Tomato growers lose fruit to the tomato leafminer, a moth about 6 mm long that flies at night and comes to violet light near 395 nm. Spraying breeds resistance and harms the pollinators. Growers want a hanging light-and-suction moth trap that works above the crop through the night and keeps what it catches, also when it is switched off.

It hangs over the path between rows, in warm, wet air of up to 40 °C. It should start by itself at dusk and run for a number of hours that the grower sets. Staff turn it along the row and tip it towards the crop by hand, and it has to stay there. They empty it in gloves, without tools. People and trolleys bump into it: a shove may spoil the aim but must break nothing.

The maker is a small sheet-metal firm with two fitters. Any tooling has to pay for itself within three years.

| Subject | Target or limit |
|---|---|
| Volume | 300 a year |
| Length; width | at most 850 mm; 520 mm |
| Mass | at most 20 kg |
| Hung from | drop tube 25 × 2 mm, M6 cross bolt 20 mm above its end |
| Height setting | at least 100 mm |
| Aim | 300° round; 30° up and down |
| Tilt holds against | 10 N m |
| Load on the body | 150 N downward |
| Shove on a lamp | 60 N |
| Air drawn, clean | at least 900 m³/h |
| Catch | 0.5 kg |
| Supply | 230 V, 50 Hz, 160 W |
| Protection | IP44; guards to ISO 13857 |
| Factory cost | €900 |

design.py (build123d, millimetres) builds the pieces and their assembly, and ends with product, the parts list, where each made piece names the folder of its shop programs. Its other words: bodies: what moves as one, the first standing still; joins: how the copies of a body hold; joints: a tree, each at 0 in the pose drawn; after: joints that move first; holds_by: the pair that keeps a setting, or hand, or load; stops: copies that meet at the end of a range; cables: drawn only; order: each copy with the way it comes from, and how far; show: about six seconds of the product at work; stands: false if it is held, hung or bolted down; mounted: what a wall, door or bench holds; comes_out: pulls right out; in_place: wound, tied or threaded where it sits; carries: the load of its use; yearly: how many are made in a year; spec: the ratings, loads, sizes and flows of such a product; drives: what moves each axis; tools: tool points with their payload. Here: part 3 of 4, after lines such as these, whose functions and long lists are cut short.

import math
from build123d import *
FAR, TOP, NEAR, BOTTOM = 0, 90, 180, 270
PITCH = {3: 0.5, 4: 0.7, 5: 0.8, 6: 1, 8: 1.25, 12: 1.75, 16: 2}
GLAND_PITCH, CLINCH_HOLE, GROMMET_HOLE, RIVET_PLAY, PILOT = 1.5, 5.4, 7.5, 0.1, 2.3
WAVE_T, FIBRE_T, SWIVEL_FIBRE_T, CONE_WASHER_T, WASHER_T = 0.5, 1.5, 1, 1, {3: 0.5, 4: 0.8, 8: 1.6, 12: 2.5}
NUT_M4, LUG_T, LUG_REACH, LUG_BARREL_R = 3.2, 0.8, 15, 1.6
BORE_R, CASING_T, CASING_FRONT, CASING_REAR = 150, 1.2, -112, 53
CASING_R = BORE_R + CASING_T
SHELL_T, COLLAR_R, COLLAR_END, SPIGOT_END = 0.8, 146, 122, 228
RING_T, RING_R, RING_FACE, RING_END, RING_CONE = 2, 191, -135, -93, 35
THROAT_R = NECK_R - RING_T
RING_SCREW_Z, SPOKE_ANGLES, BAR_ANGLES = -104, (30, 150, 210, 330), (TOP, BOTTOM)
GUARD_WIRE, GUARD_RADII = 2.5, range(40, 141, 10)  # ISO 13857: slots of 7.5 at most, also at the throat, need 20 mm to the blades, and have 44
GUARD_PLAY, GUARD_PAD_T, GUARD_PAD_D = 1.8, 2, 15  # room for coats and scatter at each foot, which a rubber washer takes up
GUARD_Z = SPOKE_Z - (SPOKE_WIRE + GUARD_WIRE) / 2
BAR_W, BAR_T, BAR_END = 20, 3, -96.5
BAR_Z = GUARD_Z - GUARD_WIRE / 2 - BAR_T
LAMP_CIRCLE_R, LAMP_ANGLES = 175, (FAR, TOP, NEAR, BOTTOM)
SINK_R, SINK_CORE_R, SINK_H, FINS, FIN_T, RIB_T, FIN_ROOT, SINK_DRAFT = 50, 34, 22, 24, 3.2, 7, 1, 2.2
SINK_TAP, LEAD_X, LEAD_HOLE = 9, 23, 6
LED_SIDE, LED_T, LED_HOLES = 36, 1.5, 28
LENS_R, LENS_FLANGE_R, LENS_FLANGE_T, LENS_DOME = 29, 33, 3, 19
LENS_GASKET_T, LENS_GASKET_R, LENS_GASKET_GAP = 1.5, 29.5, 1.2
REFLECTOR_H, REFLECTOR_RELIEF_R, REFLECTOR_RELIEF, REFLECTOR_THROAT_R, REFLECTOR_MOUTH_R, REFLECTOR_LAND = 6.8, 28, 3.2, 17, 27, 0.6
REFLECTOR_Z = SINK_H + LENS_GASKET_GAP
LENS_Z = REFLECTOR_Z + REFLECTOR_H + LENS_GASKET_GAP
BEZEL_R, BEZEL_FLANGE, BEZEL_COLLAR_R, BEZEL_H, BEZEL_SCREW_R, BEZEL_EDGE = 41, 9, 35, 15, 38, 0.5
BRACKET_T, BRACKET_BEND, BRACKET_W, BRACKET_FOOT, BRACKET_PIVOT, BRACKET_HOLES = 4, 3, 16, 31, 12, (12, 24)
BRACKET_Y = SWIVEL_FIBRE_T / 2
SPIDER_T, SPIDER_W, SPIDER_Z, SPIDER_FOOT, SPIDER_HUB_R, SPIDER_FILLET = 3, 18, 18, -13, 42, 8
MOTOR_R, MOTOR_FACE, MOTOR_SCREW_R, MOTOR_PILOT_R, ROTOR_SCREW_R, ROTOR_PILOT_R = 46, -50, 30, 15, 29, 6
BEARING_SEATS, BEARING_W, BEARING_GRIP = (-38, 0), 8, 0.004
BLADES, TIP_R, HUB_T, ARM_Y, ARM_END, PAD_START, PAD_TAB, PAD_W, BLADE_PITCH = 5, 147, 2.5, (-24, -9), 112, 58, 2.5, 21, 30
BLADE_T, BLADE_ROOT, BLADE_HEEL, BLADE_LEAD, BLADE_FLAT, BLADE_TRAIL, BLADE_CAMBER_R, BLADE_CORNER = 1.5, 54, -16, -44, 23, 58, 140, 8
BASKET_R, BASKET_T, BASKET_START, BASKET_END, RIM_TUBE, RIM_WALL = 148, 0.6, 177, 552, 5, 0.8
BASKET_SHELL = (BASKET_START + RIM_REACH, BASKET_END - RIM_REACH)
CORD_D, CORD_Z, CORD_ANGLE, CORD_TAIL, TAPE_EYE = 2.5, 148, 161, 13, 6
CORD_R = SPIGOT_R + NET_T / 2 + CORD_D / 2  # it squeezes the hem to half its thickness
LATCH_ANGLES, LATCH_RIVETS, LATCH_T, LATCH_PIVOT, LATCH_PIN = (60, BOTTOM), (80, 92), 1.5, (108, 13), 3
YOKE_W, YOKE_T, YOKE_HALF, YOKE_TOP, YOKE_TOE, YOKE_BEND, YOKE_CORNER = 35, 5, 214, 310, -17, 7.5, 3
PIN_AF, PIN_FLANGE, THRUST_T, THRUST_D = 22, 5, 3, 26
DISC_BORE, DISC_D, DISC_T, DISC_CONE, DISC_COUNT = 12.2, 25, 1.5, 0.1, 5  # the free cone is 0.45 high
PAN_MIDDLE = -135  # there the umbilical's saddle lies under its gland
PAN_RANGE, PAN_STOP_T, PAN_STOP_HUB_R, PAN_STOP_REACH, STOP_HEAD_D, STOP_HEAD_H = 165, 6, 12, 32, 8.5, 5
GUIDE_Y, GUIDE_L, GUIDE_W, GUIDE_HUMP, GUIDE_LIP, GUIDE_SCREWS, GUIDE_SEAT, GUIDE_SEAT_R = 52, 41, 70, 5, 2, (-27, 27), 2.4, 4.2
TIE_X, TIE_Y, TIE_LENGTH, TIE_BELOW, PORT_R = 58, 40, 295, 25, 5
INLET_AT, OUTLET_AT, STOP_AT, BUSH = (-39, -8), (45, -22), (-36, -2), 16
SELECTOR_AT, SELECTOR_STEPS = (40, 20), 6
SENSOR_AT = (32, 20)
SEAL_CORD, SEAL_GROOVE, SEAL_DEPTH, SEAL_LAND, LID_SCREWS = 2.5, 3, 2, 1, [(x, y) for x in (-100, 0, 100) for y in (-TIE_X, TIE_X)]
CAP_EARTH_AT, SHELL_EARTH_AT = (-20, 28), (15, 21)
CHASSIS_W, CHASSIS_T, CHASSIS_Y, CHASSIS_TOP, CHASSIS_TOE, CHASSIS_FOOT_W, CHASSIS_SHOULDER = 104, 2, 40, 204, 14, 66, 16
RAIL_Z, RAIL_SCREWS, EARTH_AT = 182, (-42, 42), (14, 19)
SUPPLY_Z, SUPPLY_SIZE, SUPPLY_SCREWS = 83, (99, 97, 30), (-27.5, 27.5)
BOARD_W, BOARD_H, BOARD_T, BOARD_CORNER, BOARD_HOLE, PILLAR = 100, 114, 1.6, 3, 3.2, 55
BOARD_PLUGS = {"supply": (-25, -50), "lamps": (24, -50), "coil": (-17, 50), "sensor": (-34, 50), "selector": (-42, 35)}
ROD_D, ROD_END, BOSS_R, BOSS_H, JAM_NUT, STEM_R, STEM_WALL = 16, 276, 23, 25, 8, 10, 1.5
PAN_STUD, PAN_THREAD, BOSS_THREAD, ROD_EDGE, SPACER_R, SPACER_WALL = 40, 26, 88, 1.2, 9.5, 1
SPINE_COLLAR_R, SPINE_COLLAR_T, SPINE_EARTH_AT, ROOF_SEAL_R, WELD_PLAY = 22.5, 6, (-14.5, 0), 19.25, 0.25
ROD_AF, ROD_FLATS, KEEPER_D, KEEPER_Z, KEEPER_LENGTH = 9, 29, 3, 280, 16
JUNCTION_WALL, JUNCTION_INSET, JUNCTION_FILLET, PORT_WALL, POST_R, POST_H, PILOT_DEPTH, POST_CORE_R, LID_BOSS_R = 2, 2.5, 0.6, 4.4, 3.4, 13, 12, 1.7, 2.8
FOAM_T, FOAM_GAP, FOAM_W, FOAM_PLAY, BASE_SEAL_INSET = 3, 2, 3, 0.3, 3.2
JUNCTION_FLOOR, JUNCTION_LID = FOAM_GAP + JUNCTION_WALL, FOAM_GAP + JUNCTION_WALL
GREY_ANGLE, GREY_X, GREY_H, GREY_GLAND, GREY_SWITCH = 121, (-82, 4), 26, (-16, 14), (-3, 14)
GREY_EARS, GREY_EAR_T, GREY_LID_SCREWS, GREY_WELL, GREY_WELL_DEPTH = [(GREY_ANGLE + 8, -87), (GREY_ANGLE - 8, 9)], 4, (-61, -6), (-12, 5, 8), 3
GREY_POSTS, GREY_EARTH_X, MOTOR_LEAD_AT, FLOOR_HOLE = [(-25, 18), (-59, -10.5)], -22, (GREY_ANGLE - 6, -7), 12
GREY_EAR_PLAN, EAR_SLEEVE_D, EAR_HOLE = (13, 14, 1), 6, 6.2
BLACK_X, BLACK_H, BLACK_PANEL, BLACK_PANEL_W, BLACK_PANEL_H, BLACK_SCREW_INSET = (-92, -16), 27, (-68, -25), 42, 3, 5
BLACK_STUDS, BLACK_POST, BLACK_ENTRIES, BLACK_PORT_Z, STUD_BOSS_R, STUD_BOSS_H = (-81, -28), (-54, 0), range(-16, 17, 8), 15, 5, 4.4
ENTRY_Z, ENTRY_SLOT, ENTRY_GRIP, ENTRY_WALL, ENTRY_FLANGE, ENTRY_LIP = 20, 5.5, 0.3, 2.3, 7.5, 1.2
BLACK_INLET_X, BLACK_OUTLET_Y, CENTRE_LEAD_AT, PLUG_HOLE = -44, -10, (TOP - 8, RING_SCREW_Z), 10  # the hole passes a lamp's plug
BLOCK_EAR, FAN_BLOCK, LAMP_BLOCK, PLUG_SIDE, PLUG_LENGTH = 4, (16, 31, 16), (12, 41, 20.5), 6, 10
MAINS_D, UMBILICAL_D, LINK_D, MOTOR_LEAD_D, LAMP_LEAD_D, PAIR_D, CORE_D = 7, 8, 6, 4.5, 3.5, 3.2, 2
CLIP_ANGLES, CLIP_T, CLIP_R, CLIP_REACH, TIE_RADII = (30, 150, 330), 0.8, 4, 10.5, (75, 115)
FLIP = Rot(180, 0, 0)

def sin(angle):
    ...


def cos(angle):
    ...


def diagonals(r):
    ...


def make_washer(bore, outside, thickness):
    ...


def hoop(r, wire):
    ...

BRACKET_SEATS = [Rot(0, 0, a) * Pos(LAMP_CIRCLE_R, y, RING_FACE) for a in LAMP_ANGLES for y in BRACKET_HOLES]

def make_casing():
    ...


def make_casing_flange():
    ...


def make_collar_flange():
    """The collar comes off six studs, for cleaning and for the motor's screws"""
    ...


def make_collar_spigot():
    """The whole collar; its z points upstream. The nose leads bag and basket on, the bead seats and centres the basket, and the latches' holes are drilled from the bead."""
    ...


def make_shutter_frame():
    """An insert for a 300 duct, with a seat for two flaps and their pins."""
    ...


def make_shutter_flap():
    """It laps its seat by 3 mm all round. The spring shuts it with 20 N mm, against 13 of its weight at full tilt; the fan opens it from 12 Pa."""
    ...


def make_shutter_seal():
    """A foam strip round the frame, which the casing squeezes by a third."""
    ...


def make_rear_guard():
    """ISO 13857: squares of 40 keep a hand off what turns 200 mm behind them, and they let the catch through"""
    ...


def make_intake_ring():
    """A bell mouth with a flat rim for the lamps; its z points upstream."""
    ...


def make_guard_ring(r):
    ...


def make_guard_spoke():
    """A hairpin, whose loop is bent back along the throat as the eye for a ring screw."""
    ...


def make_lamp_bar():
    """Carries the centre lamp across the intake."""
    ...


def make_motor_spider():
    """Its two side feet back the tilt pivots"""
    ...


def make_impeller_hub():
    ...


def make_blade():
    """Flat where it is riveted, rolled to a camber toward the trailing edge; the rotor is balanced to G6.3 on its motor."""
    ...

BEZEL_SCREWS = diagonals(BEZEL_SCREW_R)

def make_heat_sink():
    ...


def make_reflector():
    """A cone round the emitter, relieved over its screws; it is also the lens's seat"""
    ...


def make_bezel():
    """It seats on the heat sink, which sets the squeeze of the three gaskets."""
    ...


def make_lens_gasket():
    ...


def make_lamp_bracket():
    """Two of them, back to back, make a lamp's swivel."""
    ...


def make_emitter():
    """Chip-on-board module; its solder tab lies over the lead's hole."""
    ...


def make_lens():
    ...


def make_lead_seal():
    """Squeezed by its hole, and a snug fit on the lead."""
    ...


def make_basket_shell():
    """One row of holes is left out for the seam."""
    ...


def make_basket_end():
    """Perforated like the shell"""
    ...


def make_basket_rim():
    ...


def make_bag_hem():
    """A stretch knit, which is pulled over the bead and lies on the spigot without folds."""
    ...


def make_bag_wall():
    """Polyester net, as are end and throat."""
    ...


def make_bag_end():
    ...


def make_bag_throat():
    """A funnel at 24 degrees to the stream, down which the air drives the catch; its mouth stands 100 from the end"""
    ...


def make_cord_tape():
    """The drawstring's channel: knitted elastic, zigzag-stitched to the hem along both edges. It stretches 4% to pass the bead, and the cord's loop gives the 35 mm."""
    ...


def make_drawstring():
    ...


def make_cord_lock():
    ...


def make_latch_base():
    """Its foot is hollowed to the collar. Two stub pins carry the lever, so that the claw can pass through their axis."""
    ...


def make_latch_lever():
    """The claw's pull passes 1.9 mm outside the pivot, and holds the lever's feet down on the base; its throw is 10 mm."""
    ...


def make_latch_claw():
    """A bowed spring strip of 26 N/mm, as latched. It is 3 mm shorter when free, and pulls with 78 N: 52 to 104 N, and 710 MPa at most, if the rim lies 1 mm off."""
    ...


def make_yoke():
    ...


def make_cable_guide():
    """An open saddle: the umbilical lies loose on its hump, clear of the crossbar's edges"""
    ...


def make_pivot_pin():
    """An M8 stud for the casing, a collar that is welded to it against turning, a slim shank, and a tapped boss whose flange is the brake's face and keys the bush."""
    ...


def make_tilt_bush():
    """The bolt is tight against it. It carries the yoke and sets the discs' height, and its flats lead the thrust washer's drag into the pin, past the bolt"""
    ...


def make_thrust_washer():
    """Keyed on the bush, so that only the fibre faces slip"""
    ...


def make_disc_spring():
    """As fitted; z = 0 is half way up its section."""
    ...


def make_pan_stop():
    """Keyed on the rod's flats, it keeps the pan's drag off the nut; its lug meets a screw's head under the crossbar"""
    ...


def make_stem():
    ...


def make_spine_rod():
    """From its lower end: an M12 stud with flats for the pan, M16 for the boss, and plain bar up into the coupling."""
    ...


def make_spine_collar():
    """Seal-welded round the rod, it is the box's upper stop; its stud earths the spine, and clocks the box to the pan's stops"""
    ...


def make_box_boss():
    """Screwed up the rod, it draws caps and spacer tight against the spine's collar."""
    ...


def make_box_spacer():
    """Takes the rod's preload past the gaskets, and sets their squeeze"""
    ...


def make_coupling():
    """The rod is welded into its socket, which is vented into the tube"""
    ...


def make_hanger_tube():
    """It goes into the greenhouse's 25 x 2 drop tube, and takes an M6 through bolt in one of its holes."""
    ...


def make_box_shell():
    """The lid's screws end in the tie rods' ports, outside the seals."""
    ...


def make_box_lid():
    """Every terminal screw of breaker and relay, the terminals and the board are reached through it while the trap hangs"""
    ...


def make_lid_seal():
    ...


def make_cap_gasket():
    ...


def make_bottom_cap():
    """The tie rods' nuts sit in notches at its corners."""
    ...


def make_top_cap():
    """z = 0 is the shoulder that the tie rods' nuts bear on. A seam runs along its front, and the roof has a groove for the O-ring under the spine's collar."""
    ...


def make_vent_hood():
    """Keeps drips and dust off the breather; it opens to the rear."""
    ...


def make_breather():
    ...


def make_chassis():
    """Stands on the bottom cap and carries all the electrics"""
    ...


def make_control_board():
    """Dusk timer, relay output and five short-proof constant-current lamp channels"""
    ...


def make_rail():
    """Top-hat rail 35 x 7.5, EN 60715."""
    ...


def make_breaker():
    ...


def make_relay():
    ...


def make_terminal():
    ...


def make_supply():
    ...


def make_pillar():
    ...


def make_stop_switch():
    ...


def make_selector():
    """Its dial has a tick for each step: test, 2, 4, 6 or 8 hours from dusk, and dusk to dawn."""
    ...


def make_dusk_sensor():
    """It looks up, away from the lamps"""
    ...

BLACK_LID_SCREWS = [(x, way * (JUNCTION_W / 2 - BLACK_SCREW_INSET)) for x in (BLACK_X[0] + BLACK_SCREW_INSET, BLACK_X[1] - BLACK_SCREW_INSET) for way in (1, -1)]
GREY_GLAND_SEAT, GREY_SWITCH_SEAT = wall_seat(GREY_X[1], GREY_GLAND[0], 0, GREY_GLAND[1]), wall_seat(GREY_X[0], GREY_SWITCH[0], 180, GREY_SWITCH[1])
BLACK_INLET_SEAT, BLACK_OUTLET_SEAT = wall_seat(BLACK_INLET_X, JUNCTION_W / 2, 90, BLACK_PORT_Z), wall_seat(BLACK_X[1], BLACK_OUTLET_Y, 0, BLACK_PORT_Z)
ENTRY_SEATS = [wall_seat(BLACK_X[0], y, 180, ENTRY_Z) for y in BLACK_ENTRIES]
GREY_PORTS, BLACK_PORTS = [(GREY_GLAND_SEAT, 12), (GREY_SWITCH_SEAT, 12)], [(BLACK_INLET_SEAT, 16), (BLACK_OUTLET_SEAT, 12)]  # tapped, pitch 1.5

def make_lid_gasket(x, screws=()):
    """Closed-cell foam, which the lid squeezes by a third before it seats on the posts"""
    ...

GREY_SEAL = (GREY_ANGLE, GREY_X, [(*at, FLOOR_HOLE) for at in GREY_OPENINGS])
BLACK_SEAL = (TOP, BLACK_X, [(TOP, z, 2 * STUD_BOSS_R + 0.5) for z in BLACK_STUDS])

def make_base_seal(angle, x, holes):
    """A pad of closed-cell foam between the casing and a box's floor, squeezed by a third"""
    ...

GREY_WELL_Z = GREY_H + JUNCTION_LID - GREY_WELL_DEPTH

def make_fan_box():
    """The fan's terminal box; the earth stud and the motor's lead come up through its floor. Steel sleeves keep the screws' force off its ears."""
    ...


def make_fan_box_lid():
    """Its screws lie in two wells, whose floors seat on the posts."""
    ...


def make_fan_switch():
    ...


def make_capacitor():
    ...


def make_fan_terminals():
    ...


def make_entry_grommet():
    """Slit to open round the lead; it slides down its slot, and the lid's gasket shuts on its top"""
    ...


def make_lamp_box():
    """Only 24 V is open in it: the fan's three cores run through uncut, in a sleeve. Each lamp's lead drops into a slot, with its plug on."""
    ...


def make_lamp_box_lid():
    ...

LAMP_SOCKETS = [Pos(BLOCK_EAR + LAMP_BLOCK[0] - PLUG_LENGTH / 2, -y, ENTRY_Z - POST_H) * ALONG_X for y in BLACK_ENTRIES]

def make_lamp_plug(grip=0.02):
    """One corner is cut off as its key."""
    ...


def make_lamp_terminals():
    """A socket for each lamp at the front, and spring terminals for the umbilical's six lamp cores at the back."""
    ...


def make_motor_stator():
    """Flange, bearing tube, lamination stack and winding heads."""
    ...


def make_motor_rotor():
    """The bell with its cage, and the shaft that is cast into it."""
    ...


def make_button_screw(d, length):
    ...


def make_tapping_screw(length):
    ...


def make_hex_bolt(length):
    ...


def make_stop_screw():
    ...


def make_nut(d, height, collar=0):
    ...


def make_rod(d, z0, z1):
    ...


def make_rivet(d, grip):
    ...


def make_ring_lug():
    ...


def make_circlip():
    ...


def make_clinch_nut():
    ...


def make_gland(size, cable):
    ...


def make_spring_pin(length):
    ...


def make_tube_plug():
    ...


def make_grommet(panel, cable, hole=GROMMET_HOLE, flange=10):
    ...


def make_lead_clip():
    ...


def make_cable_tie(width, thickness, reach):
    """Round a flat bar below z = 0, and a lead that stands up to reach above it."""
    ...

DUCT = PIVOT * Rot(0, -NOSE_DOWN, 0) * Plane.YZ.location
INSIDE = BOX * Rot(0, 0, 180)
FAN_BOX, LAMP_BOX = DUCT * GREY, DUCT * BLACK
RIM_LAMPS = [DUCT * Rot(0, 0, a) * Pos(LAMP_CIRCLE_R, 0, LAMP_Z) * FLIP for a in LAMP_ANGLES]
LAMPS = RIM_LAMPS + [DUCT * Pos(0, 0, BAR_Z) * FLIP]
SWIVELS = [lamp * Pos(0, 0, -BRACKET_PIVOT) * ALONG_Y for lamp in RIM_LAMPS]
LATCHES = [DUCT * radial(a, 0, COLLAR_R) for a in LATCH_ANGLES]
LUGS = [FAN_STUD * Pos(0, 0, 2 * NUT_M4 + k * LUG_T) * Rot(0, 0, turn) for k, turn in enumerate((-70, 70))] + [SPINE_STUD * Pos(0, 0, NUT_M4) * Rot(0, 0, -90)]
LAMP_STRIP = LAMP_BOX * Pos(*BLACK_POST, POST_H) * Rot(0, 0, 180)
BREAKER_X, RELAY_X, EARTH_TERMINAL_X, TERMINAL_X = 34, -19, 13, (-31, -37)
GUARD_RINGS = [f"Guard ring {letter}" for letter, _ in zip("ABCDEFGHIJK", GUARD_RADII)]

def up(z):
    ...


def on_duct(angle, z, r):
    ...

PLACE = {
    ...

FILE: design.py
    "Lens gasket": [lamp * up(z + (LENS_GASKET_GAP - LENS_GASKET_T) / 2) for lamp in LAMPS for z in (SINK_H, REFLECTOR_Z + REFLECTOR_H, LENS_Z + LENS_FLANGE_T)],
    "Reflector": [lamp * up(REFLECTOR_Z) for lamp in LAMPS],
    "Lens": [lamp * up(LENS_Z) for lamp in LAMPS],
    "Bezel": [lamp * up(SINK_H) for lamp in LAMPS],
    "Bezel screw": [lamp * Pos(x, y, SINK_H + BEZEL_FLANGE) for lamp in LAMPS for x, y in BEZEL_SCREWS],
    "Lead seal": [lamp * Pos(LEAD_X, 0) * FLIP for lamp in LAMPS],
    "Lamp bracket": [lamp * Rot(0, 180, 0) for lamp in RIM_LAMPS] + [lamp * up(-2 * BRACKET_PIVOT) * Rot(0, 0, 180) for lamp in RIM_LAMPS],
    "Lamp screw": [lamp * Pos(0, y, -t) * FLIP for lamp, t in zip(LAMPS, [BRACKET_T] * 4 + [BAR_T]) for y in BRACKET_HOLES],
    "Bracket screw": [DUCT * seat * up(-BRACKET_T) * FLIP for seat in BRACKET_SEATS],
    "Bracket nut": [DUCT * seat * up(RING_T) for seat in BRACKET_SEATS],
    "Swivel screw": [swivel * up(BRACKET_Y + BRACKET_T) for swivel in SWIVELS],
    "Swivel friction washer": [swivel * up(-BRACKET_Y) for swivel in SWIVELS],
    "Swivel spring washer": [swivel * FLIP * up(BRACKET_Y + BRACKET_T) for swivel in SWIVELS],
    "Swivel nut": [swivel * FLIP * up(BRACKET_Y + BRACKET_T + CONE_WASHER_T) for swivel in SWIVELS],
    "Motor lead grommet": [on_duct(*MOTOR_LEAD_AT, CASING_R)],
    "Lamp lead grommet": [on_duct(*CENTRE_LEAD_AT, CASING_R)],
    "Motor lead tie": [DUCT * Pos(0, r, SPIDER_Z) * FLIP for r in TIE_RADII],
    "Lamp lead tie": [DUCT * Pos(0, r, BAR_Z + BAR_T) for r in TIE_RADII],
    "Fan box": [FAN_BOX],
    "Fan box seal": [DUCT],
    "Fan lid gasket": [FAN_BOX * up(GREY_H + (FOAM_GAP - FOAM_T) / 2)],
    "Fan box nut": [on_duct(a, z, BORE_R - 0.05) * FLIP for a, z in GREY_EARS],
    "Ear sleeve": [on_duct(a, z, CASING_R) for a, z in GREY_EARS],
    "Ear washer": [on_duct(a, z, CASING_R + GREY_EAR_T) for a, z in GREY_EARS],

    "Fan box screw": [on_duct(a, z, CASING_R + GREY_EAR_T + WASHER_T[4]) for a, z in GREY_EARS],
    "Fan box lid": [FAN_BOX],
    "Fan switch": [FAN_BOX * GREY_SWITCH_SEAT],
    "Run capacitor": [FAN_BOX * Pos(*GREY_POSTS[0], POST_H) * Rot(0, 0, 180)],
    "Fan terminals": [FAN_BOX * Pos(*GREY_POSTS[1], POST_H)],
    "Post screw": [FAN_BOX * Pos(x, y, POST_H + 2) for x, y in GREY_POSTS] + [LAMP_STRIP * up(2)],
    "Lid screw": [FAN_BOX * Pos(x, 0, GREY_WELL_Z) for x in GREY_LID_SCREWS] + [LAMP_BOX * Pos(x, y, BLACK_H + JUNCTION_LID) for x, y in BLACK_LID_SCREWS],
    "Gland M12": [FAN_BOX * GREY_GLAND_SEAT, LAMP_BOX * BLACK_OUTLET_SEAT],
    "Lamp box": [LAMP_BOX],
    "Lamp box stud": [on_duct(TOP, z, BORE_R) for z in BLACK_STUDS],
    "Lamp box seal": [DUCT],
    "Lamp box nut": [LAMP_BOX * Pos(x, 0, STUD_BOSS_H) for x in BLACK_STUDS],
    "Lamp terminals": [LAMP_STRIP],
    "Lamp plug": [LAMP_STRIP * socket for socket in LAMP_SOCKETS],
    "Entry grommet": [LAMP_BOX * seat for seat in ENTRY_SEATS],
    "Lamp lid gasket": [LAMP_BOX * up(BLACK_H + (FOAM_GAP - FOAM_T) / 2)],
    "Lamp box lid": [LAMP_BOX],
    "Latch base": LATCHES,
    "Latch lever": LATCHES,
    "Latch claw": LATCHES,
    "Latch rivet": [latch * Pos(x, 0, LATCH_T) for latch in LATCHES for x in LATCH_RIVETS],
    **{panel: [DUCT] for panel in ("Bag hem", "Bag wall", "Bag end", "Bag throat")},
    "Cord tape": [DUCT * up(CORD_Z)],
    "Drawstring": [DUCT * up(CORD_Z)],
    "Cord lock": [on_duct(CORD_ANGLE, CORD_Z, CORD_R + CORD_TAIL - 5.5)],
    "Basket shell": [DUCT],
    "Basket rim": [DUCT * up(z) for z in (BASKET_START + RIM_TUBE / 2, BASKET_END - RIM_TUBE / 2)],
    "Basket end": [DUCT * up(BASKET_SHELL[1] - BASKET_T)],
}


def copies(name, piece):
    return [place * piece for place in PLACE[name]]


if __name__ == "__main__":
    assembly = Compound(children=[
        *copies("Hanger tube", make_hanger_tube()),  # Hanger tube
        *copies("Tube plug", make_tube_plug()),  # Tube plug
        *copies("Coupling", make_coupling()),  # Coupling
        *copies("Spine rod", make_spine_rod()),  # Spine rod
        *copies("Spine collar", make_spine_collar()),  # Spine collar
        *copies("Spine earth stud", make_rod(4, 0, 20)),  # Spine earth stud
        *copies("Roof seal", hoop(ROOF_SEAL_R, SEAL_CORD)),  # Roof seal
        *copies("Box spacer", make_box_spacer()),  # Box spacer
        *copies("Top cap", make_top_cap()),  # Top cap
        *copies("Breather", make_breather()),  # Breather
        *copies("Vent hood", make_vent_hood()),  # Vent hood
        *copies("Hood screw", make_tapping_screw(13)),  # Hood screw
        *copies("Hood washer", make_washer(3.2, 7, WASHER_T[3])),  # Hood washer
        *copies("Box shell", make_box_shell()),  # Box shell
        *copies("Box lid", make_box_lid()),  # Box lid
        *copies("Lid seal", make_lid_seal()),  # Lid seal
        *copies("Box lid screw", make_button_screw(3, 8)),  # Box lid screw
        *copies("Cap gasket", make_cap_gasket()),  # Cap gasket
        *copies("Bottom cap", make_bottom_cap()),  # Bottom cap
        *copies("Tie rod", make_rod(4, -TIE_LENGTH, 0)),  # Tie rod
        *copies("Tie nut", make_nut(4, NUT_M4, 1.8)),  # Tie nut
        *copies("Gland M16", make_gland(16, UMBILICAL_D)),  # Gland M16
        *copies("Stop switch", make_stop_switch()),  # Stop switch
        *copies("Selector", make_selector()),  # Selector
        *copies("Dusk sensor", make_dusk_sensor()),  # Dusk sensor
        *copies("Chassis", make_chassis()),  # Chassis
        *copies("Chassis nut", make_clinch_nut()),  # Chassis nut
        *copies("Chassis screw", make_button_screw(4, 10)),  # Chassis screw
        *copies("Earth stud", make_rod(4, 0, 12)),  # Earth stud
        *copies("Fan earth stud", make_rod(4, 0, 16)),  # Fan earth stud
        *copies("Earth lug", make_ring_lug()),  # Earth lug
        *copies("Earth nut", make_nut(4, NUT_M4)),  # Earth nut
        *copies("Earth screw", make_button_screw(4, 12)),  # Earth screw
        *copies("Rail", make_rail()),  # Rail
        *copies("Rail screw", make_button_screw(4, 8)),  # Rail screw
        *copies("Rail nut", make_nut(4, NUT_M4)),  # Rail nut
        *copies("Breaker", make_breaker()),  # Breaker
        *copies("Fan relay", make_relay()),  # Fan relay
        *copies("Terminal", make_terminal()),  # Terminal
        *copies("Earth terminal", make_terminal()),  # Earth terminal
        *copies("Power supply", make_supply()),  # Power supply
        *copies("Supply screw", make_button_screw(3, 5)),  # Supply screw
        *copies("Pillar", make_pillar()),  # Pillar
        *copies("Pillar screw", make_button_screw(3, 8)),  # Pillar screw
        *copies("Control board", make_control_board()),  # Control board
        *copies("Board screw", make_button_screw(3, 8)),  # Board screw
        *copies("Box boss", make_box_boss()),  # Box boss
        *copies("Jam nut", make_nut(ROD_D, JAM_NUT)),  # Jam nut
        *copies("Stem", make_stem()),  # Stem
        *copies("Pan friction washer", make_washer(13, 24, FIBRE_T)),  # Pan friction washer
        *copies("Pan wave washer", make_washer(13, 24, WAVE_T)),  # Pan wave washer
        *copies("Pan washer", make_washer(13, 24, WASHER_T[12])),  # Pan washer
        *copies("Pan stop", make_pan_stop()),  # Pan stop
        *copies("Pan nut", make_nut(12, 10.8, 3.6)),  # Pan nut
        *copies("Keeper pin", make_spring_pin(KEEPER_LENGTH)),  # Keeper pin
        *copies("Yoke", make_yoke()),  # Yoke
        *copies("Stop screw", make_stop_screw()),  # Stop screw
        *copies("Cable guide", make_cable_guide()),  # Cable guide
        *copies("Guide screw", make_button_screw(4, 8)),  # Guide screw
        *copies("Pivot pin", make_pivot_pin()),  # Pivot pin
        *copies("Pin washer", make_washer(8.4, 16, WASHER_T[8])),  # Pin washer
        *copies("Pin nut", make_nut(8, 6.8, 2.4)),  # Pin nut
        *copies("Tilt bush", make_tilt_bush()),  # Tilt bush
        *copies("Tilt friction washer", make_washer(DISC_BORE, PIN_AF, FIBRE_T)),  # Tilt friction washer
        *copies("Tilt thrust washer", make_thrust_washer()),  # Tilt thrust washer
        *copies("Tilt spring washer", make_disc_spring()),  # Tilt spring washer
        *copies("Tilt washer", make_washer(8.4, 16, WASHER_T[8])),  # Tilt washer
        *copies("Tilt bolt", make_hex_bolt(35)),  # Tilt bolt
        *copies("Casing", make_casing()),  # Casing
        *copies("Casing flange", make_casing_flange()),  # Casing flange
        *copies("Collar flange", make_collar_flange()),  # Collar flange
        *copies("Collar spigot", make_collar_spigot()),  # Collar spigot
        *copies("Shutter frame", make_shutter_frame()),  # Shutter frame
        *copies("Shutter seal", make_shutter_seal()),  # Shutter seal
        *copies("Shutter flap", make_shutter_flap()),  # Shutter flap
        *copies("Rear guard", make_rear_guard()),  # Rear guard
        *copies("Flange stud", make_rod(4, 0, 10)),  # Flange stud
        *copies("Flange nut", make_nut(4, NUT_M4, 1.8)),  # Flange nut
        *copies("Motor spider", make_motor_spider()),  # Motor spider
        *copies("Motor stator", make_motor_stator()),  # Motor stator
        *copies("Motor rotor", make_motor_rotor()),  # Motor rotor
        *copies("Bearing outer ring", make_washer(15.2, 26, BEARING_W)),  # Bearing outer ring
        *copies("Bearing inner ring", make_washer(10, 15.1, BEARING_W)),  # Bearing inner ring
        *copies("Circlip", make_circlip()),  # Circlip
        *copies("Motor screw", make_button_screw(5, 12)),  # Motor screw
        *copies("Impeller hub", make_impeller_hub()),  # Impeller hub
        *copies("Blade", make_blade()),  # Blade
        *copies("Blade rivet", make_rivet(4, HUB_T + BLADE_T)),  # Blade rivet
        *copies("Impeller screw", make_button_screw(4, 8)),  # Impeller screw
        *copies("Intake ring", make_intake_ring()),  # Intake ring
        *copies("Ring screw", make_button_screw(6, 16)),  # Ring screw
        *copies("Lead clip", make_lead_clip()),  # Lead clip
        *copies("Guard nut", make_nut(6, 5)),  # Guard nut
        *copies("Guard pad", make_washer(6.4, GUARD_PAD_D, GUARD_PAD_T)),  # Guard pad
        *copies("Guard ring A", make_guard_ring(GUARD_RADII[0])),  # Guard ring A
        *copies("Guard ring B", make_guard_ring(GUARD_RADII[1])),  # Guard ring B
        *copies("Guard ring C", make_guard_ring(GUARD_RADII[2])),  # Guard ring C
        *copies("Guard ring D", make_guard_ring(GUARD_RADII[3])),  # Guard ring D
        *copies("Guard ring E", make_guard_ring(GUARD_RADII[4])),  # Guard ring E
        *copies("Guard ring F", make_guard_ring(GUARD_RADII[5])),  # Guard ring F
        *copies("Guard ring G", make_guard_ring(GUARD_RADII[6])),  # Guard ring G
        *copies("Guard ring H", make_guard_ring(GUARD_RADII[7])),  # Guard ring H
        *copies("Guard ring I", make_guard_ring(GUARD_RADII[8])),  # Guard ring I
        *copies("Guard ring J", make_guard_ring(GUARD_RADII[9])),  # Guard ring J
        *copies("Guard ring K", make_guard_ring(GUARD_RADII[10])),  # Guard ring K
        *copies("Guard spoke", make_guard_spoke()),  # Guard spoke
        *copies("Lamp bar", make_lamp_bar()),  # Lamp bar
        *copies("Heat sink", make_heat_sink()),  # Heat sink
        *copies("Emitter", make_emitter()),  # Emitter
        *copies("Emitter screw", make_button_screw(3, 8)),  # Emitter screw
        *copies("Lens gasket", make_lens_gasket()),  # Lens gasket
        *copies("Reflector", make_reflector()),  # Reflector
        *copies("Lens", make_lens()),  # Lens
        *copies("Bezel", make_bezel()),  # Bezel
        *copies("Bezel screw", make_button_screw(3, 16)),  # Bezel screw
        *copies("Lead seal", make_lead_seal()),  # Lead seal
        *copies("Lamp bracket", make_lamp_bracket()),  # Lamp bracket
        *copies("Lamp screw", make_button_screw(4, 10)),  # Lamp screw
        *copies("Bracket screw", make_button_screw(4, 10)),  # Bracket screw
        *copies("Bracket nut", make_clinch_nut()),  # Bracket nut
        *copies("Swivel screw", make_button_screw(4, 16)),  # Swivel screw
        *copies("Swivel friction washer", make_washer(4.3, 12, SWIVEL_FIBRE_T)),  # Swivel friction washer
        *copies("Swivel spring washer", make_washer(4.3, 9, CONE_WASHER_T)),  # Swivel spring washer
        *copies("Swivel nut", make_nut(4, NUT_M4, 1.8)),  # Swivel nut
        *copies("Motor lead grommet", make_grommet(CASING_T, MOTOR_LEAD_D)),  # Motor lead grommet
        *copies("Lamp lead grommet", make_grommet(CASING_R - THROAT_R, LAMP_LEAD_D, PLUG_HOLE, 13)),  # Lamp lead grommet
        *copies("Motor lead tie", make_cable_tie(SPIDER_W, SPIDER_T, MOTOR_LEAD_D + 0.2)),  # Motor lead tie
        *copies("Lamp lead tie", make_cable_tie(BAR_W, BAR_T, GUARD_WIRE + LAMP_LEAD_D + 0.2)),  # Lamp lead tie
        *copies("Fan box", make_fan_box()),  # Fan box
        *copies("Fan box seal", make_base_seal(*GREY_SEAL)),  # Fan box seal
        *copies("Fan lid gasket", make_lid_gasket(GREY_X)),  # Fan lid gasket
        *copies("Fan box nut", make_clinch_nut()),  # Fan box nut
        *copies("Ear sleeve", make_washer(4.2, EAR_SLEEVE_D, GREY_EAR_T)),  # Ear sleeve
        *copies("Ear washer", make_washer(4.3, 9, WASHER_T[4])),  # Ear washer
        *copies("Fan box screw", make_button_screw(4, 10)),  # Fan box screw
        *copies("Fan box lid", make_fan_box_lid()),  # Fan box lid
        *copies("Fan switch", make_fan_switch()),  # Fan switch
        *copies("Run capacitor", make_capacitor()),  # Run capacitor
        *copies("Fan terminals", make_fan_terminals()),  # Fan terminals
        *copies("Post screw", make_tapping_screw(9.5)),  # Post screw
        *copies("Lid screw", make_tapping_screw(13)),  # Lid screw
        *copies("Gland M12", make_gland(12, LINK_D)),  # Gland M12
        *copies("Lamp box", make_lamp_box()),  # Lamp box
        *copies("Lamp box seal", make_base_seal(*BLACK_SEAL)),  # Lamp box seal
        *copies("Lamp box stud", make_rod(4, 0, 12)),  # Lamp box stud
        *copies("Lamp terminals", make_lamp_terminals()),  # Lamp terminals
        *copies("Lamp box nut", make_nut(4, NUT_M4, 1.8)),  # Lamp box nut
        *copies("Lamp plug", make_lamp_plug()),  # Lamp plug
        *copies("Entry grommet", make_entry_grommet()),  # Entry grommet
        *copies("Lamp lid gasket", make_lid_gasket(BLACK_X, BLACK_LID_SCREWS)),  # Lamp lid gasket
        *copies("Lamp box lid", make_lamp_box_lid()),  # Lamp box lid
        *copies("Latch base", make_latch_base()),  # Latch base
        *copies("Latch lever", make_latch_lever()),  # Latch lever
        *copies("Latch claw", make_latch_claw()),  # Latch claw
        *copies("Latch rivet", make_rivet(3, LATCH_T + SHELL_T)),  # Latch rivet
        *copies("Bag hem", make_bag_hem()),  # Bag hem
        *copies("Bag wall", make_bag_wall()),  # Bag wall
        *copies("Bag end", make_bag_end()),  # Bag end
        *copies("Bag throat", make_bag_throat()),  # Bag throat
        *copies("Cord tape", make_cord_tape()),  # Cord tape
        *copies("Drawstring", make_drawstring()),  # Drawstring
        *copies("Cord lock", make_cord_lock()),  # Cord lock
        *copies("Basket shell", make_basket_shell()),  # Basket shell
        *copies("Basket rim", make_basket_rim()),  # Basket rim
        *copies("Basket end", make_basket_end()),  # Basket end
    ])


# ---------------------------------------------------------------- product
def point(frame, x=0, y=0, z=0):
    return [round(v, 3) for v in (frame * Pos(x, y, z)).position]


def way(frame, x=0, y=0, z=1):
    return [round(v, 6) for v in (frame * Pos(x, y, z)).position - frame.position]


def named(name, *numbers):
    return [f"{name}-{n}" for n in numbers or range(1, len(PLACE[name]) + 1)]


def every(*names):
    return [copy for name in names for copy in named(name)]


def share(name, lamp, count):
    """The numbers of the copies that belong to one lamp."""
    return range((lamp - 1) * count + 1, lamp * count + 1)


def put(name, *numbers, travel=30, side=(0, 0, 1)):
    """Each copy comes along an axis of its own; those that come the same way go in together."""
    steps = {}
    for copy in named(name, *numbers):
        steps.setdefault(tuple(way(PLACE[name][int(copy.rpartition("-")[2]) - 1], *side)), []).append(copy)
    return [{"put": together, "from": list(direction), "travel": travel} for direction, together in steps.items()]


def bring(what, direction, travel, **more):
    return {"put": what, "from": direction, "travel": travel, **more}


def group(name, first, *steps):
    return {"group": name, "steps": [{"put": [first]}, *steps]}


def joined(kind, one, others):
    return [[other, one, kind] for other in others]


def made(name, material, finish, **more):
    return {name: {"folder": name.lower().replace(" ", "_"), "material": material, "finish": finish, **more}}


def bought(name, what, finish="stainless steel", **more):
    return {name: {"bought": what, "finish": finish, **more}}


def thread(d, frame, length, pitch=None, male=False):
    return {"male": male, "d": d, "pitch": pitch or PITCH[d], "from": point(frame), "to": point(frame, z=-length)}


def run(body, frame, d, *corners):
    """A cable's way on one body: straight between the corners, and round each as widely as there is room."""
    corners = [(frame * Pos(*c)).position for c in corners]
    legs = [b - a for a, b in zip(corners, corners[1:])]
    ways = [leg.normalized() for leg in legs]
    turns = [0, *[math.tan(math.radians(a.get_angle(b) / 2)) for a, b in zip(ways, ways[1:])], 0]
    through = [(corners[0], ways[0])]
    for k in range(1, len(legs)):
        radius = min(legs[k - 1].length / (turns[k - 1] + turns[k]), legs[k].length / (turns[k] + turns[k + 1]), 12 * d if turns[k] > 0.3 else math.inf)
        before, after = ways[k - 1], ways[k]
        crown = corners[k] + (after - before).normalized() * radius * (math.hypot(1, turns[k]) - 1)
        through += [(corners[k] - before * radius * turns[k], before), (crown, (before + after).normalized()), (corners[k] + after * radius * turns[k], after)]
    through.append((corners[-1], ways[-1]))
    apart = [here for here, then in zip(through, through[1:]) if (here[0] - then[0]).length > 1] + through[-1:]
    return [[body, [round(v, 2) for v in at], [round(v, 4) for v in heading]] for at, heading in apart]


def polar(r, angle, z):
    return r * cos(angle), r * sin(angle), z


def cable(d, finish, *runs):
    return {"d": d, "finish": finish, "through": [at for part in runs for at in part]}


def box_wire(d, finish, *corners):
    return cable(d, finish, run("hanger", INSIDE, d, *corners))


def mains_pair(dx, dy, *corners):
    """Live and neutral, to either side of one way."""
    return [box_wire(CORE_D, finish, *[(x + side * dx, y + side * dy, z) for x, y, z in corners]) for side, finish in LIVE_AND_NEUTRAL]


def lug_end(n, frame, beyond=0):
    """Where a wire enters an earth lug's barrel."""
    return point(frame.inverse() * LUGS[n - 1], LUG_REACH + beyond, 0, LUG_BARREL_R)


def to_plug(name, out=14):
    """The last corners of a wire that goes into one of the board's plugs."""
    x, z = BOARD_PLUGS[name]
    return (x, BOARD_Y - out, SUPPLY_Z + z), (x, BOARD_Y, SUPPLY_Z + z)


LIVE_AND_NEUTRAL = ((1, "brown plastic"), (-1, "blue plastic"))
LEAD_R, ENTRY_R = LAMP_CIRCLE_R + LEAD_X, CASING_R + ENTRY_Z
LAMP_BLOCK_X = BLACK_POST[0] - BLOCK_EAR
PLUG_X = LAMP_BLOCK_X - LAMP_BLOCK[0] - PLUG_LENGTH / 2
FAN_BLOCK_X = (GREY_POSTS[1][0] + BLOCK_EAR, GREY_POSTS[1][0] + BLOCK_EAR + FAN_BLOCK[0])


def to_entry(entry, z):
    """The last corners of a lamp's lead, before its grommet in the lamp box."""
    return (BLACK_ENTRIES[entry], ENTRY_R, z), (BLACK_ENTRIES[entry], ENTRY_R, BLACK_X[0] - 1)


def into_box(entry):
    return run("duct", LAMP_BOX, LAMP_LEAD_D, (BLACK_X[0] + 4, BLACK_ENTRIES[entry], ENTRY_Z), (PLUG_X, BLACK_ENTRIES[entry], ENTRY_Z))


def round_casing(start, angles, out):
    """A bight for the lamp's swing, then through the clips."""
    r, z = (CASING_R + CLIP_T + CLIP_R + out) / cos(5), RING_SCREW_Z - CLIP_REACH
    return [polar(LEAD_R, start, z + 7), polar(r + 3, start, z + 7), *[polar(r, a, z) for a in angles]]


def lamp_lead(lamp, entry, *corners, ahead=0):
    """From the emitter's tab past the ring's rim to its plug."""
    return cable(LAMP_LEAD_D, "black rubber", run(f"lamp {lamp}", LAMPS[lamp - 1], LAMP_LEAD_D, (LEAD_X, 0, SINK_H + LED_T), (LEAD_X, 0, -2)),
                 run("duct", DUCT, LAMP_LEAD_D, polar(LEAD_R, LAMP_ANGLES[lamp - 1], RING_FACE), *corners, *to_entry(entry, RING_SCREW_Z - CLIP_REACH - ahead)), into_box(entry))


def lamp_steps(n):
    gasket = share("Lens gasket", n, 3)
    return [*put("Lead seal", n), *put("Emitter", n), *put("Emitter screw", *share("Emitter screw", n, 4)), *put("Lens gasket", gasket[0]), *put("Reflector", n),
            *put("Lens gasket", gasket[1]), *put("Lens", n), *put("Lens gasket", gasket[2]), *put("Bezel", n, travel=40), *put("Bezel screw", *share("Bezel screw", n, 4))]


def lamp_copies(n):
    return [copy for name, count in (("Heat sink", 1), ("Emitter", 1), ("Emitter screw", 4), ("Lens gasket", 3), ("Reflector", 1), ("Lens", 1), ("Bezel", 1),
                                     ("Bezel screw", 4), ("Lead seal", 1), ("Lamp screw", 2)) for copy in named(name, *share(name, n, count))]


RIM = (1, 2, 3, 4)
DOWNSTREAM, UPSTREAM, ABOVE, BELOW = way(DUCT), way(DUCT, z=-1), [0, 0, 1], [0, 0, -1]
INWARD = (0, 0, -1)
STAINLESS, BRIGHT, BOX_GREY, BLACK_PAINT = "stainless steel 304", "stainless steel", "#c5cbd0 paint", "black paint"
COLD_DRAWN = "stainless steel 304 cold-drawn"  # yields at no less than 350 MPa away from the welds
MOTOR = "outer-rotor fan motor 230 V 50 Hz 90 W 1400 rpm IP54 with thermal cut-out"
LATCH = "over-centre toggle latch with bowed spring claw, 3 mm draw, 110 mm, stainless"
SHUTTER = "spring-loaded butterfly backdraught shutter, insert for a 300 mm duct"
RELAY_TOP, TERMINAL_TOP, SUPPLY_BOTTOM = RAIL_Z + 39, RAIL_Z + 25, SUPPLY_Z - SUPPLY_SIZE[1] / 2
INLET, OUTLET, STOP, CAP_EARTH, SELECTOR, SENSOR = [(-x, -y) for x, y in (INLET_AT, OUTLET_AT, STOP_AT, CAP_EARTH_AT, SELECTOR_AT, SENSOR_AT)]
MOTOR_LEAD_Z, CENTRE_LEAD_Z = SPIDER_Z - MOTOR_LEAD_D / 2 - 0.1, GUARD_Z + (GUARD_WIRE + LAMP_LEAD_D) / 2 + 0.1
RELAY_BOTTOM, TERMINAL_BOTTOM, TERMINALS_X, BOARD_Y = RAIL_Z - 39, RAIL_Z - 25, sum(TERMINAL_X) / 2, CHASSIS_Y - PILLAR - BOARD_T - 3
GUIDE_Z = YOKE_TOP + GUIDE_HUMP + UMBILICAL_D / 2 + 0.1
MOTOR_LEAD_IN = point(FAN_BOX.inverse() * on_duct(*MOTOR_LEAD_AT, CASING_R + 2))
CLAWS_OPEN = {f"Latch {part}-{n}": way(latch, z=12) for n, latch in enumerate(LATCHES, 1) for part in ("lever", "claw")}
PAN_ENDS = [PAN_MIDDLE - PAN_RANGE, PAN_MIDDLE + PAN_RANGE]

product = {
    "name": "Light-and-suction greenhouse moth trap",
    "yearly": 300,
    "pieces": {
        **made("Hanger tube", COLD_DRAWN, BRIGHT),
        **bought("Tube plug", "ribbed end cap for tube 20 x 3", "black plastic", material="LDPE"),
        **made("Coupling", STAINLESS, BRIGHT),
        **bought("Keeper pin", "slotted spring pin ISO 8752 3 x 16", material="stainless spring steel 301"),
        **made("Spine rod", COLD_DRAWN, BRIGHT, threads=[thread(12, FLIP, PAN_THREAD, male=True), thread(ROD_D, up(PAN_STUD) * FLIP, BOSS_THREAD, male=True)]),
        **made("Spine collar", STAINLESS, BRIGHT),
        **bought("Spine earth stud", "STUD M4x20"),
        **bought("Roof seal", "ORING 36x2.5", "black rubber", material="rubber EPDM"),
        **made("Box spacer", STAINLESS, BRIGHT),
        **made("Top cap", "aluminium 6061-T6", BOX_GREY),
        **bought("Breather", "screw-in membrane vent M8 IP67", "black plastic", material="PA6", threads=[thread(8, Location(), 6, male=True)]),
        **made("Vent hood", "ASA", "black plastic"),
        **bought("Hood screw", "TAPPING 2.9x13"),
        **bought("Hood washer", "NYLON M3", "white plastic"),
        **made("Box shell", "aluminium 6063-T6", BOX_GREY),
        **made("Box lid", "aluminium 6061-T6", BOX_GREY),
        **bought("Lid seal", "O-ring 190 x 2.5, 50 Shore A", "black rubber", material="silicone"),
        **bought("Box lid screw", "ISO7380 M3x8"),
        **made("Cap gasket", "rubber EPDM", "black rubber"),
        **made("Bottom cap", "aluminium 6061-T6", BOX_GREY),
        **bought("Tie rod", f"ROD M4x{TIE_LENGTH}"),
        **bought("Tie nut", "ISO10511 M4"),
        **bought("Gland M16", "GLAND M16", "light grey plastic"),
        **bought("Stop switch", "stop switch, two-pole 250 V 6 A IP65, M16 bush", "white plastic", grams=25, threads=[thread(16, Location(), 8, GLAND_PITCH, male=True)]),
        **bought("Selector", "six-step rotary selector 10 kilohm IP65 with knob and dial, M16 bush", "black plastic", grams=15,
                 threads=[thread(16, Location(), 8, GLAND_PITCH, male=True)]),
        **bought("Dusk sensor", "daylight sensor, phototransistor 5 V IP65, M16 bush", "white plastic", grams=6, threads=[thread(16, Location(), 8, GLAND_PITCH, male=True)]),
        **made("Chassis", "aluminium 5052-H32", "aluminium"),
        **bought("Chassis nut", "CLINCH M4"),
        **bought("Chassis screw", "ISO7380 M4x10"),
        **bought("Earth stud", "STUD M4x12"),
        **bought("Fan earth stud", "STUD M4x16"),
        **bought("Earth lug", "ring cable lug DIN 46234 4-1, tinned", "zinc steel", material="copper"),
        **bought("Earth nut", "ISO4032 M4"),
        **bought("Earth screw", "ISO7380 M4x12"),
        **bought("Rail", "DIN rail 35 x 7.5 x 104, EN 60715", "zinc steel", material="galvanised steel DX51D", grams=35),
        **bought("Rail screw", "ISO7380 M4x8"),
        **bought("Rail nut", "ISO4032 M4"),
        **bought("Breaker", "circuit breaker (fuse), two-pole 230 V 6 A, rail clip", "white plastic", grams=200),
        **bought("Fan relay", "relay, two-pole 230 V 16 A, coil 24 V, rail clip", "light grey plastic", grams=110),
        **bought("Terminal", "insulated terminal block 2.5 mm2, rail clip", "grey plastic", grams=10),
        **bought("Earth terminal", "protective earth terminal block 2.5 mm2, metal rail clip", "green plastic", grams=14),
        **bought("Power supply", "enclosed power supply 230 V to 24 V 3.2 A 75 W", "aluminium", grams=250,
                 threads=[thread(3, Pos(x, 0) * FLIP, 5) for x in SUPPLY_SCREWS]),
        **bought("Supply screw", "ISO7380 M3x5"),
        **bought("Pillar", "hexagon spacer M3 x 55, tapped at both ends", "brass", material="brass C360", threads=[thread(3, end, 8) for end in (FLIP, up(PILLAR))]),
        **bought("Pillar screw", "ISO7380 M3x8"),
        **made("Control board", "FR4", "green plastic"),
        **bought("Board screw", "ISO7380 M3x8"),
        **made("Box boss", "aluminium 6061-T6", "anodised aluminium", threads=[thread(ROD_D, up(BOSS_H), BOSS_H)]),
        **bought("Jam nut", "ISO4035 M16", "blackened steel", material=STAINLESS),
        **made("Stem", STAINLESS, BRIGHT),
        **bought("Pan friction washer", "fibre friction washer 13 x 24 x 1.5", "dark grey plastic", material="phenolic laminate"),
        **bought("Pan wave washer", "DIN137 M12"),
        **bought("Pan washer", "ISO7089 M12"),
        **made("Pan stop", STAINLESS, BRIGHT),
        **bought("Pan nut", "ISO7040 M12"),
        **made("Yoke", "structural steel S355", "#d5d9dd paint"),
        **bought("Stop screw", "ISO4762 M5x6"),
        **made("Cable guide", "ASA", "black plastic"),
        **bought("Guide screw", "ISO7380 M4x8"),
        **made("Pivot pin", STAINLESS, BRIGHT),
        **bought("Pin washer", "ISO7089 M8"),
        **bought("Pin nut", "ISO7040 M8"),

        **bought("Tilt friction washer", "fibre friction washer 12.2 x 22 x 1.5", "dark grey plastic", material="phenolic laminate"),
        **made("Tilt bush", STAINLESS, BRIGHT),
        **made("Tilt thrust washer", STAINLESS, BRIGHT),
        **bought("Tilt spring washer", "disc spring DIN 2093 25 x 12.2 x 1.5, free height 1.95", material="stainless spring steel 301"),
        **bought("Tilt washer", "ISO7089 M8"),
        **bought("Tilt bolt", "ISO4017 M8x35"),
        **made("Casing", STAINLESS, BRIGHT),
        **made("Casing flange", STAINLESS, BRIGHT),
        **made("Collar flange", STAINLESS, BRIGHT),
        **made("Collar spigot", STAINLESS, BRIGHT),
        **bought("Shutter frame", SHUTTER, "aluminium", material="aluminium 5052-H32"),
        **bought("Shutter seal", SHUTTER, "black rubber", material="foam"),
        **bought("Shutter flap", SHUTTER, "aluminium", material="aluminium 5052-H32"),
        **made("Rear guard", STAINLESS, BRIGHT),
        **bought("Flange stud", "STUD M4x10"),
        **bought("Flange nut", "ISO10511 M4"),
        **made("Motor spider", STAINLESS, BRIGHT),
        **bought("Motor stator", MOTOR, "aluminium", grams=1200, threads=[thread(5, Pos(x, y, SPIDER_Z), 11) for x, y in diagonals(MOTOR_SCREW_R)]),
        **bought("Motor rotor", MOTOR, BLACK_PAINT, grams=850, threads=[thread(4, Pos(x, y, MOTOR_FACE) * FLIP, 7.5) for x, y in diagonals(ROTOR_SCREW_R)]),
        **bought("Bearing outer ring", "BEARING 6000", "steel"),
        **bought("Bearing inner ring", "BEARING 6000", "steel"),
        **bought("Circlip", "circlip DIN 471 10 x 1", "blackened steel", material="spring steel", flexible=True),
        **bought("Motor screw", "ISO7380 M5x12"),
        **made("Impeller hub", STAINLESS, BRIGHT),
        **made("Blade", "aluminium 5052-H32", "black anodised aluminium"),
        **bought("Blade rivet", "RIVET 4x4"),
        **bought("Impeller screw", "ISO7380 M4x8"),
        **made("Intake ring", "steel DC01", BLACK_PAINT),
        **bought("Ring screw", "ISO7380 M6x16"),
        **bought("Lead clip", "rubber-lined cable clip DIN 3016 8 x 12", material=STAINLESS),
        **bought("Guard nut", "weld nut DIN 929 M6", BLACK_PAINT, material="mild steel S235", threads=[thread(6, up(5), 5)]),
        **bought("Guard pad", "rubber washer 6.4 x 15 x 2", "black rubber", material="rubber EPDM"),
        **{ring: entry for name in GUARD_RINGS for ring, entry in made(name, "structural steel S355", BLACK_PAINT).items()},
        **made("Guard spoke", "structural steel S355", BLACK_PAINT),
        **made("Lamp bar", "structural steel S355", BLACK_PAINT),
        **made("Heat sink", "aluminium A380", BLACK_PAINT),
        **bought("Emitter", "chip-on-board LED 395 nm 22 V 10 W", "#8a4bff plastic", material="aluminium 6061-T6", grams=9),
        **bought("Emitter screw", "ISO7380 M3x8"),
        **made("Lens gasket", "silicone", "white rubber"),
        **made("Reflector", "aluminium 6061-T6", "polished aluminium"),
        **bought("Lens", "pressed borosilicate lens 66 x 22", "clear", material="glass", grams=87),
        **made("Bezel", "aluminium 6061-T6", "aluminium"),
        **bought("Bezel screw", "ISO7380 M3x16"),
        **bought("Lead seal", "sleeved grommet for a 6 mm hole", "black rubber", material="silicone"),
        **made("Lamp bracket", STAINLESS, BRIGHT),
        **bought("Lamp screw", "ISO7380 M4x10"),
        **bought("Bracket screw", "ISO7380 M4x10"),
        **bought("Bracket nut", "CLINCH M4"),
        **bought("Swivel screw", "ISO7380 M4x16"),
        **bought("Swivel friction washer", "fibre friction washer 4.3 x 12 x 1", "dark grey plastic", material="phenolic laminate"),
        **bought("Swivel spring washer", "conical spring lock washer DIN 6796 M4", material="stainless spring steel 301"),
        **bought("Swivel nut", "ISO10511 M4"),
        **bought("Motor lead grommet", "grommet for a 7.5 mm hole in 1.2 mm", "black rubber", material="rubber EPDM"),
        **bought("Lamp lead grommet", "slit grommet for a 10 mm hole in 3.5 mm", "black rubber", material="rubber EPDM"),
        **bought("Motor lead tie", "cable tie 100 x 3.6", "black plastic", material="PA6", flexible=True),
        **bought("Lamp lead tie", "cable tie 100 x 3.6, UV-proof", "black plastic", material="PA6", flexible=True),
        **made("Fan box", "PC V0", "light grey plastic", threads=[thread(size, seat, 4, GLAND_PITCH) for seat, size in GREY_PORTS]),
        **made("Fan box seal", "foam", "black rubber"),
        **made("Fan lid gasket", "foam", "black rubber"),
        **bought("Fan box nut", "self-locking clinch nut M4, all metal, hardened for stainless sheet", material="stainless steel 420", threads=[thread(4, up(2), 2.9)]),
        **bought("Ear sleeve", "spacer sleeve 4.2 x 6 x 4", material=STAINLESS),
        **bought("Ear washer", "ISO7089 M4"),
        **bought("Fan box screw", "ISO7380 M4x10"),
        **made("Fan box lid", "PC V0", "light grey plastic"),
        **bought("Fan switch", "push switch with boot, 250 V 3 A IP65, M12 bush", "black rubber", grams=12, threads=[thread(12, Location(), 8, GLAND_PITCH, male=True)]),
        **bought("Run capacitor", "motor run capacitor 3 uF 450 V", "black plastic", grams=18),
        **bought("Fan terminals", "terminal block, four-way 450 V, pitch 7.5", "white plastic", grams=15),
        **bought("Post screw", "TAPPING 2.9x9.5"),
        **bought("Lid screw", "TAPPING 2.9x13"),
        **bought("Gland M12", "GLAND M12", "black plastic"),
        **made("Lamp box", "PC V0", "black plastic", threads=[thread(size, seat, 4, GLAND_PITCH) for seat, size in BLACK_PORTS]),
        **made("Lamp box seal", "foam", "black rubber"),
        **bought("Lamp box stud", "STUD M4x12"),
        **bought("Lamp box nut", "ISO10511 M4"),
        **bought("Lamp terminals", "distribution terminal block 24 V with five two-pole sockets, pitch 8", "white plastic", grams=12),
        **bought("Lamp plug", "keyed two-pole plug connector 24 V 3 A", "white plastic", material="PA6"),
        **bought("Entry grommet", "slit slide-in grommet for a 5.5 mm slot in 2.3 mm", "black rubber", material="rubber EPDM"),
        **made("Lamp lid gasket", "foam", "black rubber"),
        **made("Lamp box lid", "PC V0", "black plastic"),
        **bought("Latch base", LATCH, material=STAINLESS),
        **bought("Latch lever", LATCH, material=STAINLESS),
        **bought("Latch claw", LATCH, material="stainless spring steel 301", flexible=True),
        **bought("Latch rivet", "RIVET 3x2.3"),
        **made("Bag hem", "fabric", "white fabric"),
        **made("Bag wall", "fabric", "white fabric"),
        **made("Bag end", "fabric", "white fabric"),
        **made("Bag throat", "fabric", "white fabric"),
        **bought("Cord tape", "knitted elastic casing tape 18 mm, 80% stretch", "white fabric", material="fabric"),
        **bought("Drawstring", "polyester cord 2.5 mm", "white fabric", material="fabric"),
        **bought("Cord lock", "cord lock, spring clip", "black plastic", material="acetal (POM)"),
        **made("Basket shell", STAINLESS, BRIGHT),
        **made("Basket rim", STAINLESS, BRIGHT),
        **made("Basket end", STAINLESS, BRIGHT),
    },
    "bodies": {
        "hanger": ["Hanger tube-1"],
        "yoke": [*every("Yoke", "Stop screw", "Cable guide", "Guide screw"), "Earth screw-2", "Earth nut-7"],
        "duct": [*every("Pivot pin", "Pin washer", "Pin nut", "Tilt friction washer", "Tilt thrust washer", "Tilt spring washer", "Tilt bush", "Tilt washer", "Tilt bolt",
                        "Casing", "Casing flange", "Flange stud", "Flange nut", "Collar flange", "Collar spigot", "Rear guard", "Shutter frame", "Shutter seal",
                        "Motor spider", "Motor stator", "Bearing outer ring", "Motor screw", "Intake ring", "Guard pad", "Fan earth stud", "Ear sleeve", "Ear washer",
                        "Ring screw", "Guard nut", *GUARD_RINGS, "Guard spoke", "Lamp bar", "Bracket screw", "Bracket nut", "Swivel screw", "Swivel friction washer",
                        "Swivel spring washer", "Swivel nut", "Motor lead grommet", "Lamp lead grommet", "Motor lead tie", "Lamp lead tie", "Lead clip",
                        "Fan box", "Fan box seal", "Fan box nut", "Fan box screw", "Fan lid gasket", "Fan box lid", "Fan switch", "Run capacitor",
                        "Fan terminals", "Post screw", "Lid screw", "Gland M12", "Lamp box", "Lamp box seal", "Lamp box stud", "Lamp box nut", "Lamp terminals",
                        "Lamp plug", "Entry grommet", "Lamp lid gasket", "Lamp box lid",
                        "Latch base", "Latch rivet", "Bag hem", "Bag wall", "Bag end", "Bag throat", "Cord tape", "Drawstring", "Cord lock"),
                 *lamp_copies(5), *named("Lamp bracket", 5, 6, 7, 8), "Gland M16-3", "Earth stud-4", *named("Earth nut", 2, 6, 8, 9), *named("Earth lug", 1, 2)],
        "rotor": every("Motor rotor", "Bearing inner ring", "Circlip", "Impeller hub", "Blade", "Blade rivet", "Impeller screw"),
        **{f"flap {n}": [f"Shutter flap-{n}"] for n in (1, 2)},
        **{f"lamp {n}": [*lamp_copies(n), f"Lamp bracket-{n}"] for n in RIM},
        **{f"{part} {n}": [f"Latch {part}-{n}"] for n in (1, 2) for part in ("lever", "claw")},
        "basket": every("Basket shell", "Basket rim", "Basket end"),
    },
    "joins": [
        # TIG seams and tacks, but projection welds in the guard
        ["Hanger tube-1", "Coupling-1", "weld"],
        ["Tube plug-1", "Hanger tube-1", "press"],
        *joined("weld", "Spine rod-1", every("Coupling", "Spine collar")),
        ["Keeper pin-1", "Spine rod-1", "press"],
        *joined("weld", "Casing-1", every("Casing flange", "Motor spider", "Pivot pin")),
        *joined("weld", "Collar spigot-1", every("Collar flange", "Rear guard")),
        *[join for ring in every(*GUARD_RINGS) for join in joined("weld", ring, every("Guard spoke", "Lamp bar"))],
        *[[nut, foot, "weld"] for nut, foot in zip(named("Guard nut"), named("Guard spoke") + named("Lamp bar", 1, 1))],
        *joined("weld", "Basket shell-1", every("Basket rim", "Basket end")),
        # Clinch parts, in the hardened grade where the sheet is stainless
        *joined("press", "Intake ring-1", named("Bracket nut")),
        ["Spine earth stud-1", "Spine collar-1", "press"],
        ["Earth stud-2", "Box shell-1", "press"],
        ["Earth stud-3", "Box lid-1", "press"],
        *joined("press", "Chassis-1", [*named("Chassis nut"), "Earth stud-1"]),
        *joined("press", "Casing-1", [*every("Fan box nut", "Lamp box stud", "Fan earth stud"), "Earth stud-4"]),
        *joined("press", "Casing flange-1", named("Flange stud")),
        *joined("press", "Motor stator-1", named("Bearing outer ring")),
        *joined("press", "Motor rotor-1", named("Bearing inner ring")),
        ["Circlip-1", "Motor rotor-1", "snap"],
        *joined("snap", "Casing-1", every("Motor lead grommet", "Lamp lead grommet")),
        ["Shutter seal-1", "Casing-1", "press"],
        *joined("press", "Lamp terminals-1", named("Lamp plug")),
        *joined("tie", "Motor spider-1", named("Motor lead tie")),
        *joined("tie", "Lamp bar-1", named("Lamp lead tie")),
        # Medium thread lock on what the fan shakes; a grade that is safe for plastics at the cable guide, and none at the polycarbonate boxes
        *joined("glue", "Motor rotor-1", named("Impeller screw")),
        *joined("glue", "Motor stator-1", named("Motor screw")),
        *joined("glue", "Yoke-1", every("Stop screw", "Guide screw")),
        *[[screw, nut, "glue"] for pair in (("Ring screw", "Guard nut"), ("Bracket screw", "Bracket nut"), ("Tilt bolt", "Pivot pin"))
          for screw, nut in zip(*map(named, pair))],
        *[[screw, f"Heat sink-{k // 2 + 1}", "glue"] for k, screw in enumerate(named("Lamp screw"))],
        *[[f"Lead seal-{n}", f"Heat sink-{n}", "press"] for n in (*RIM, 5)],
        *joined("clamp", "Rail-1", every("Breaker", "Fan relay", "Terminal", "Earth terminal")),
        *joined("sew", "Bag hem-1", every("Bag wall", "Bag throat", "Cord tape")),
        ["Bag end-1", "Bag wall-1", "sew"],
        ["Drawstring-1", "Bag hem-1", "tie"],
        ["Drawstring-1", "Collar spigot-1", "tie"],
        ["Cord lock-1", "Drawstring-1", "clamp"],
    ],
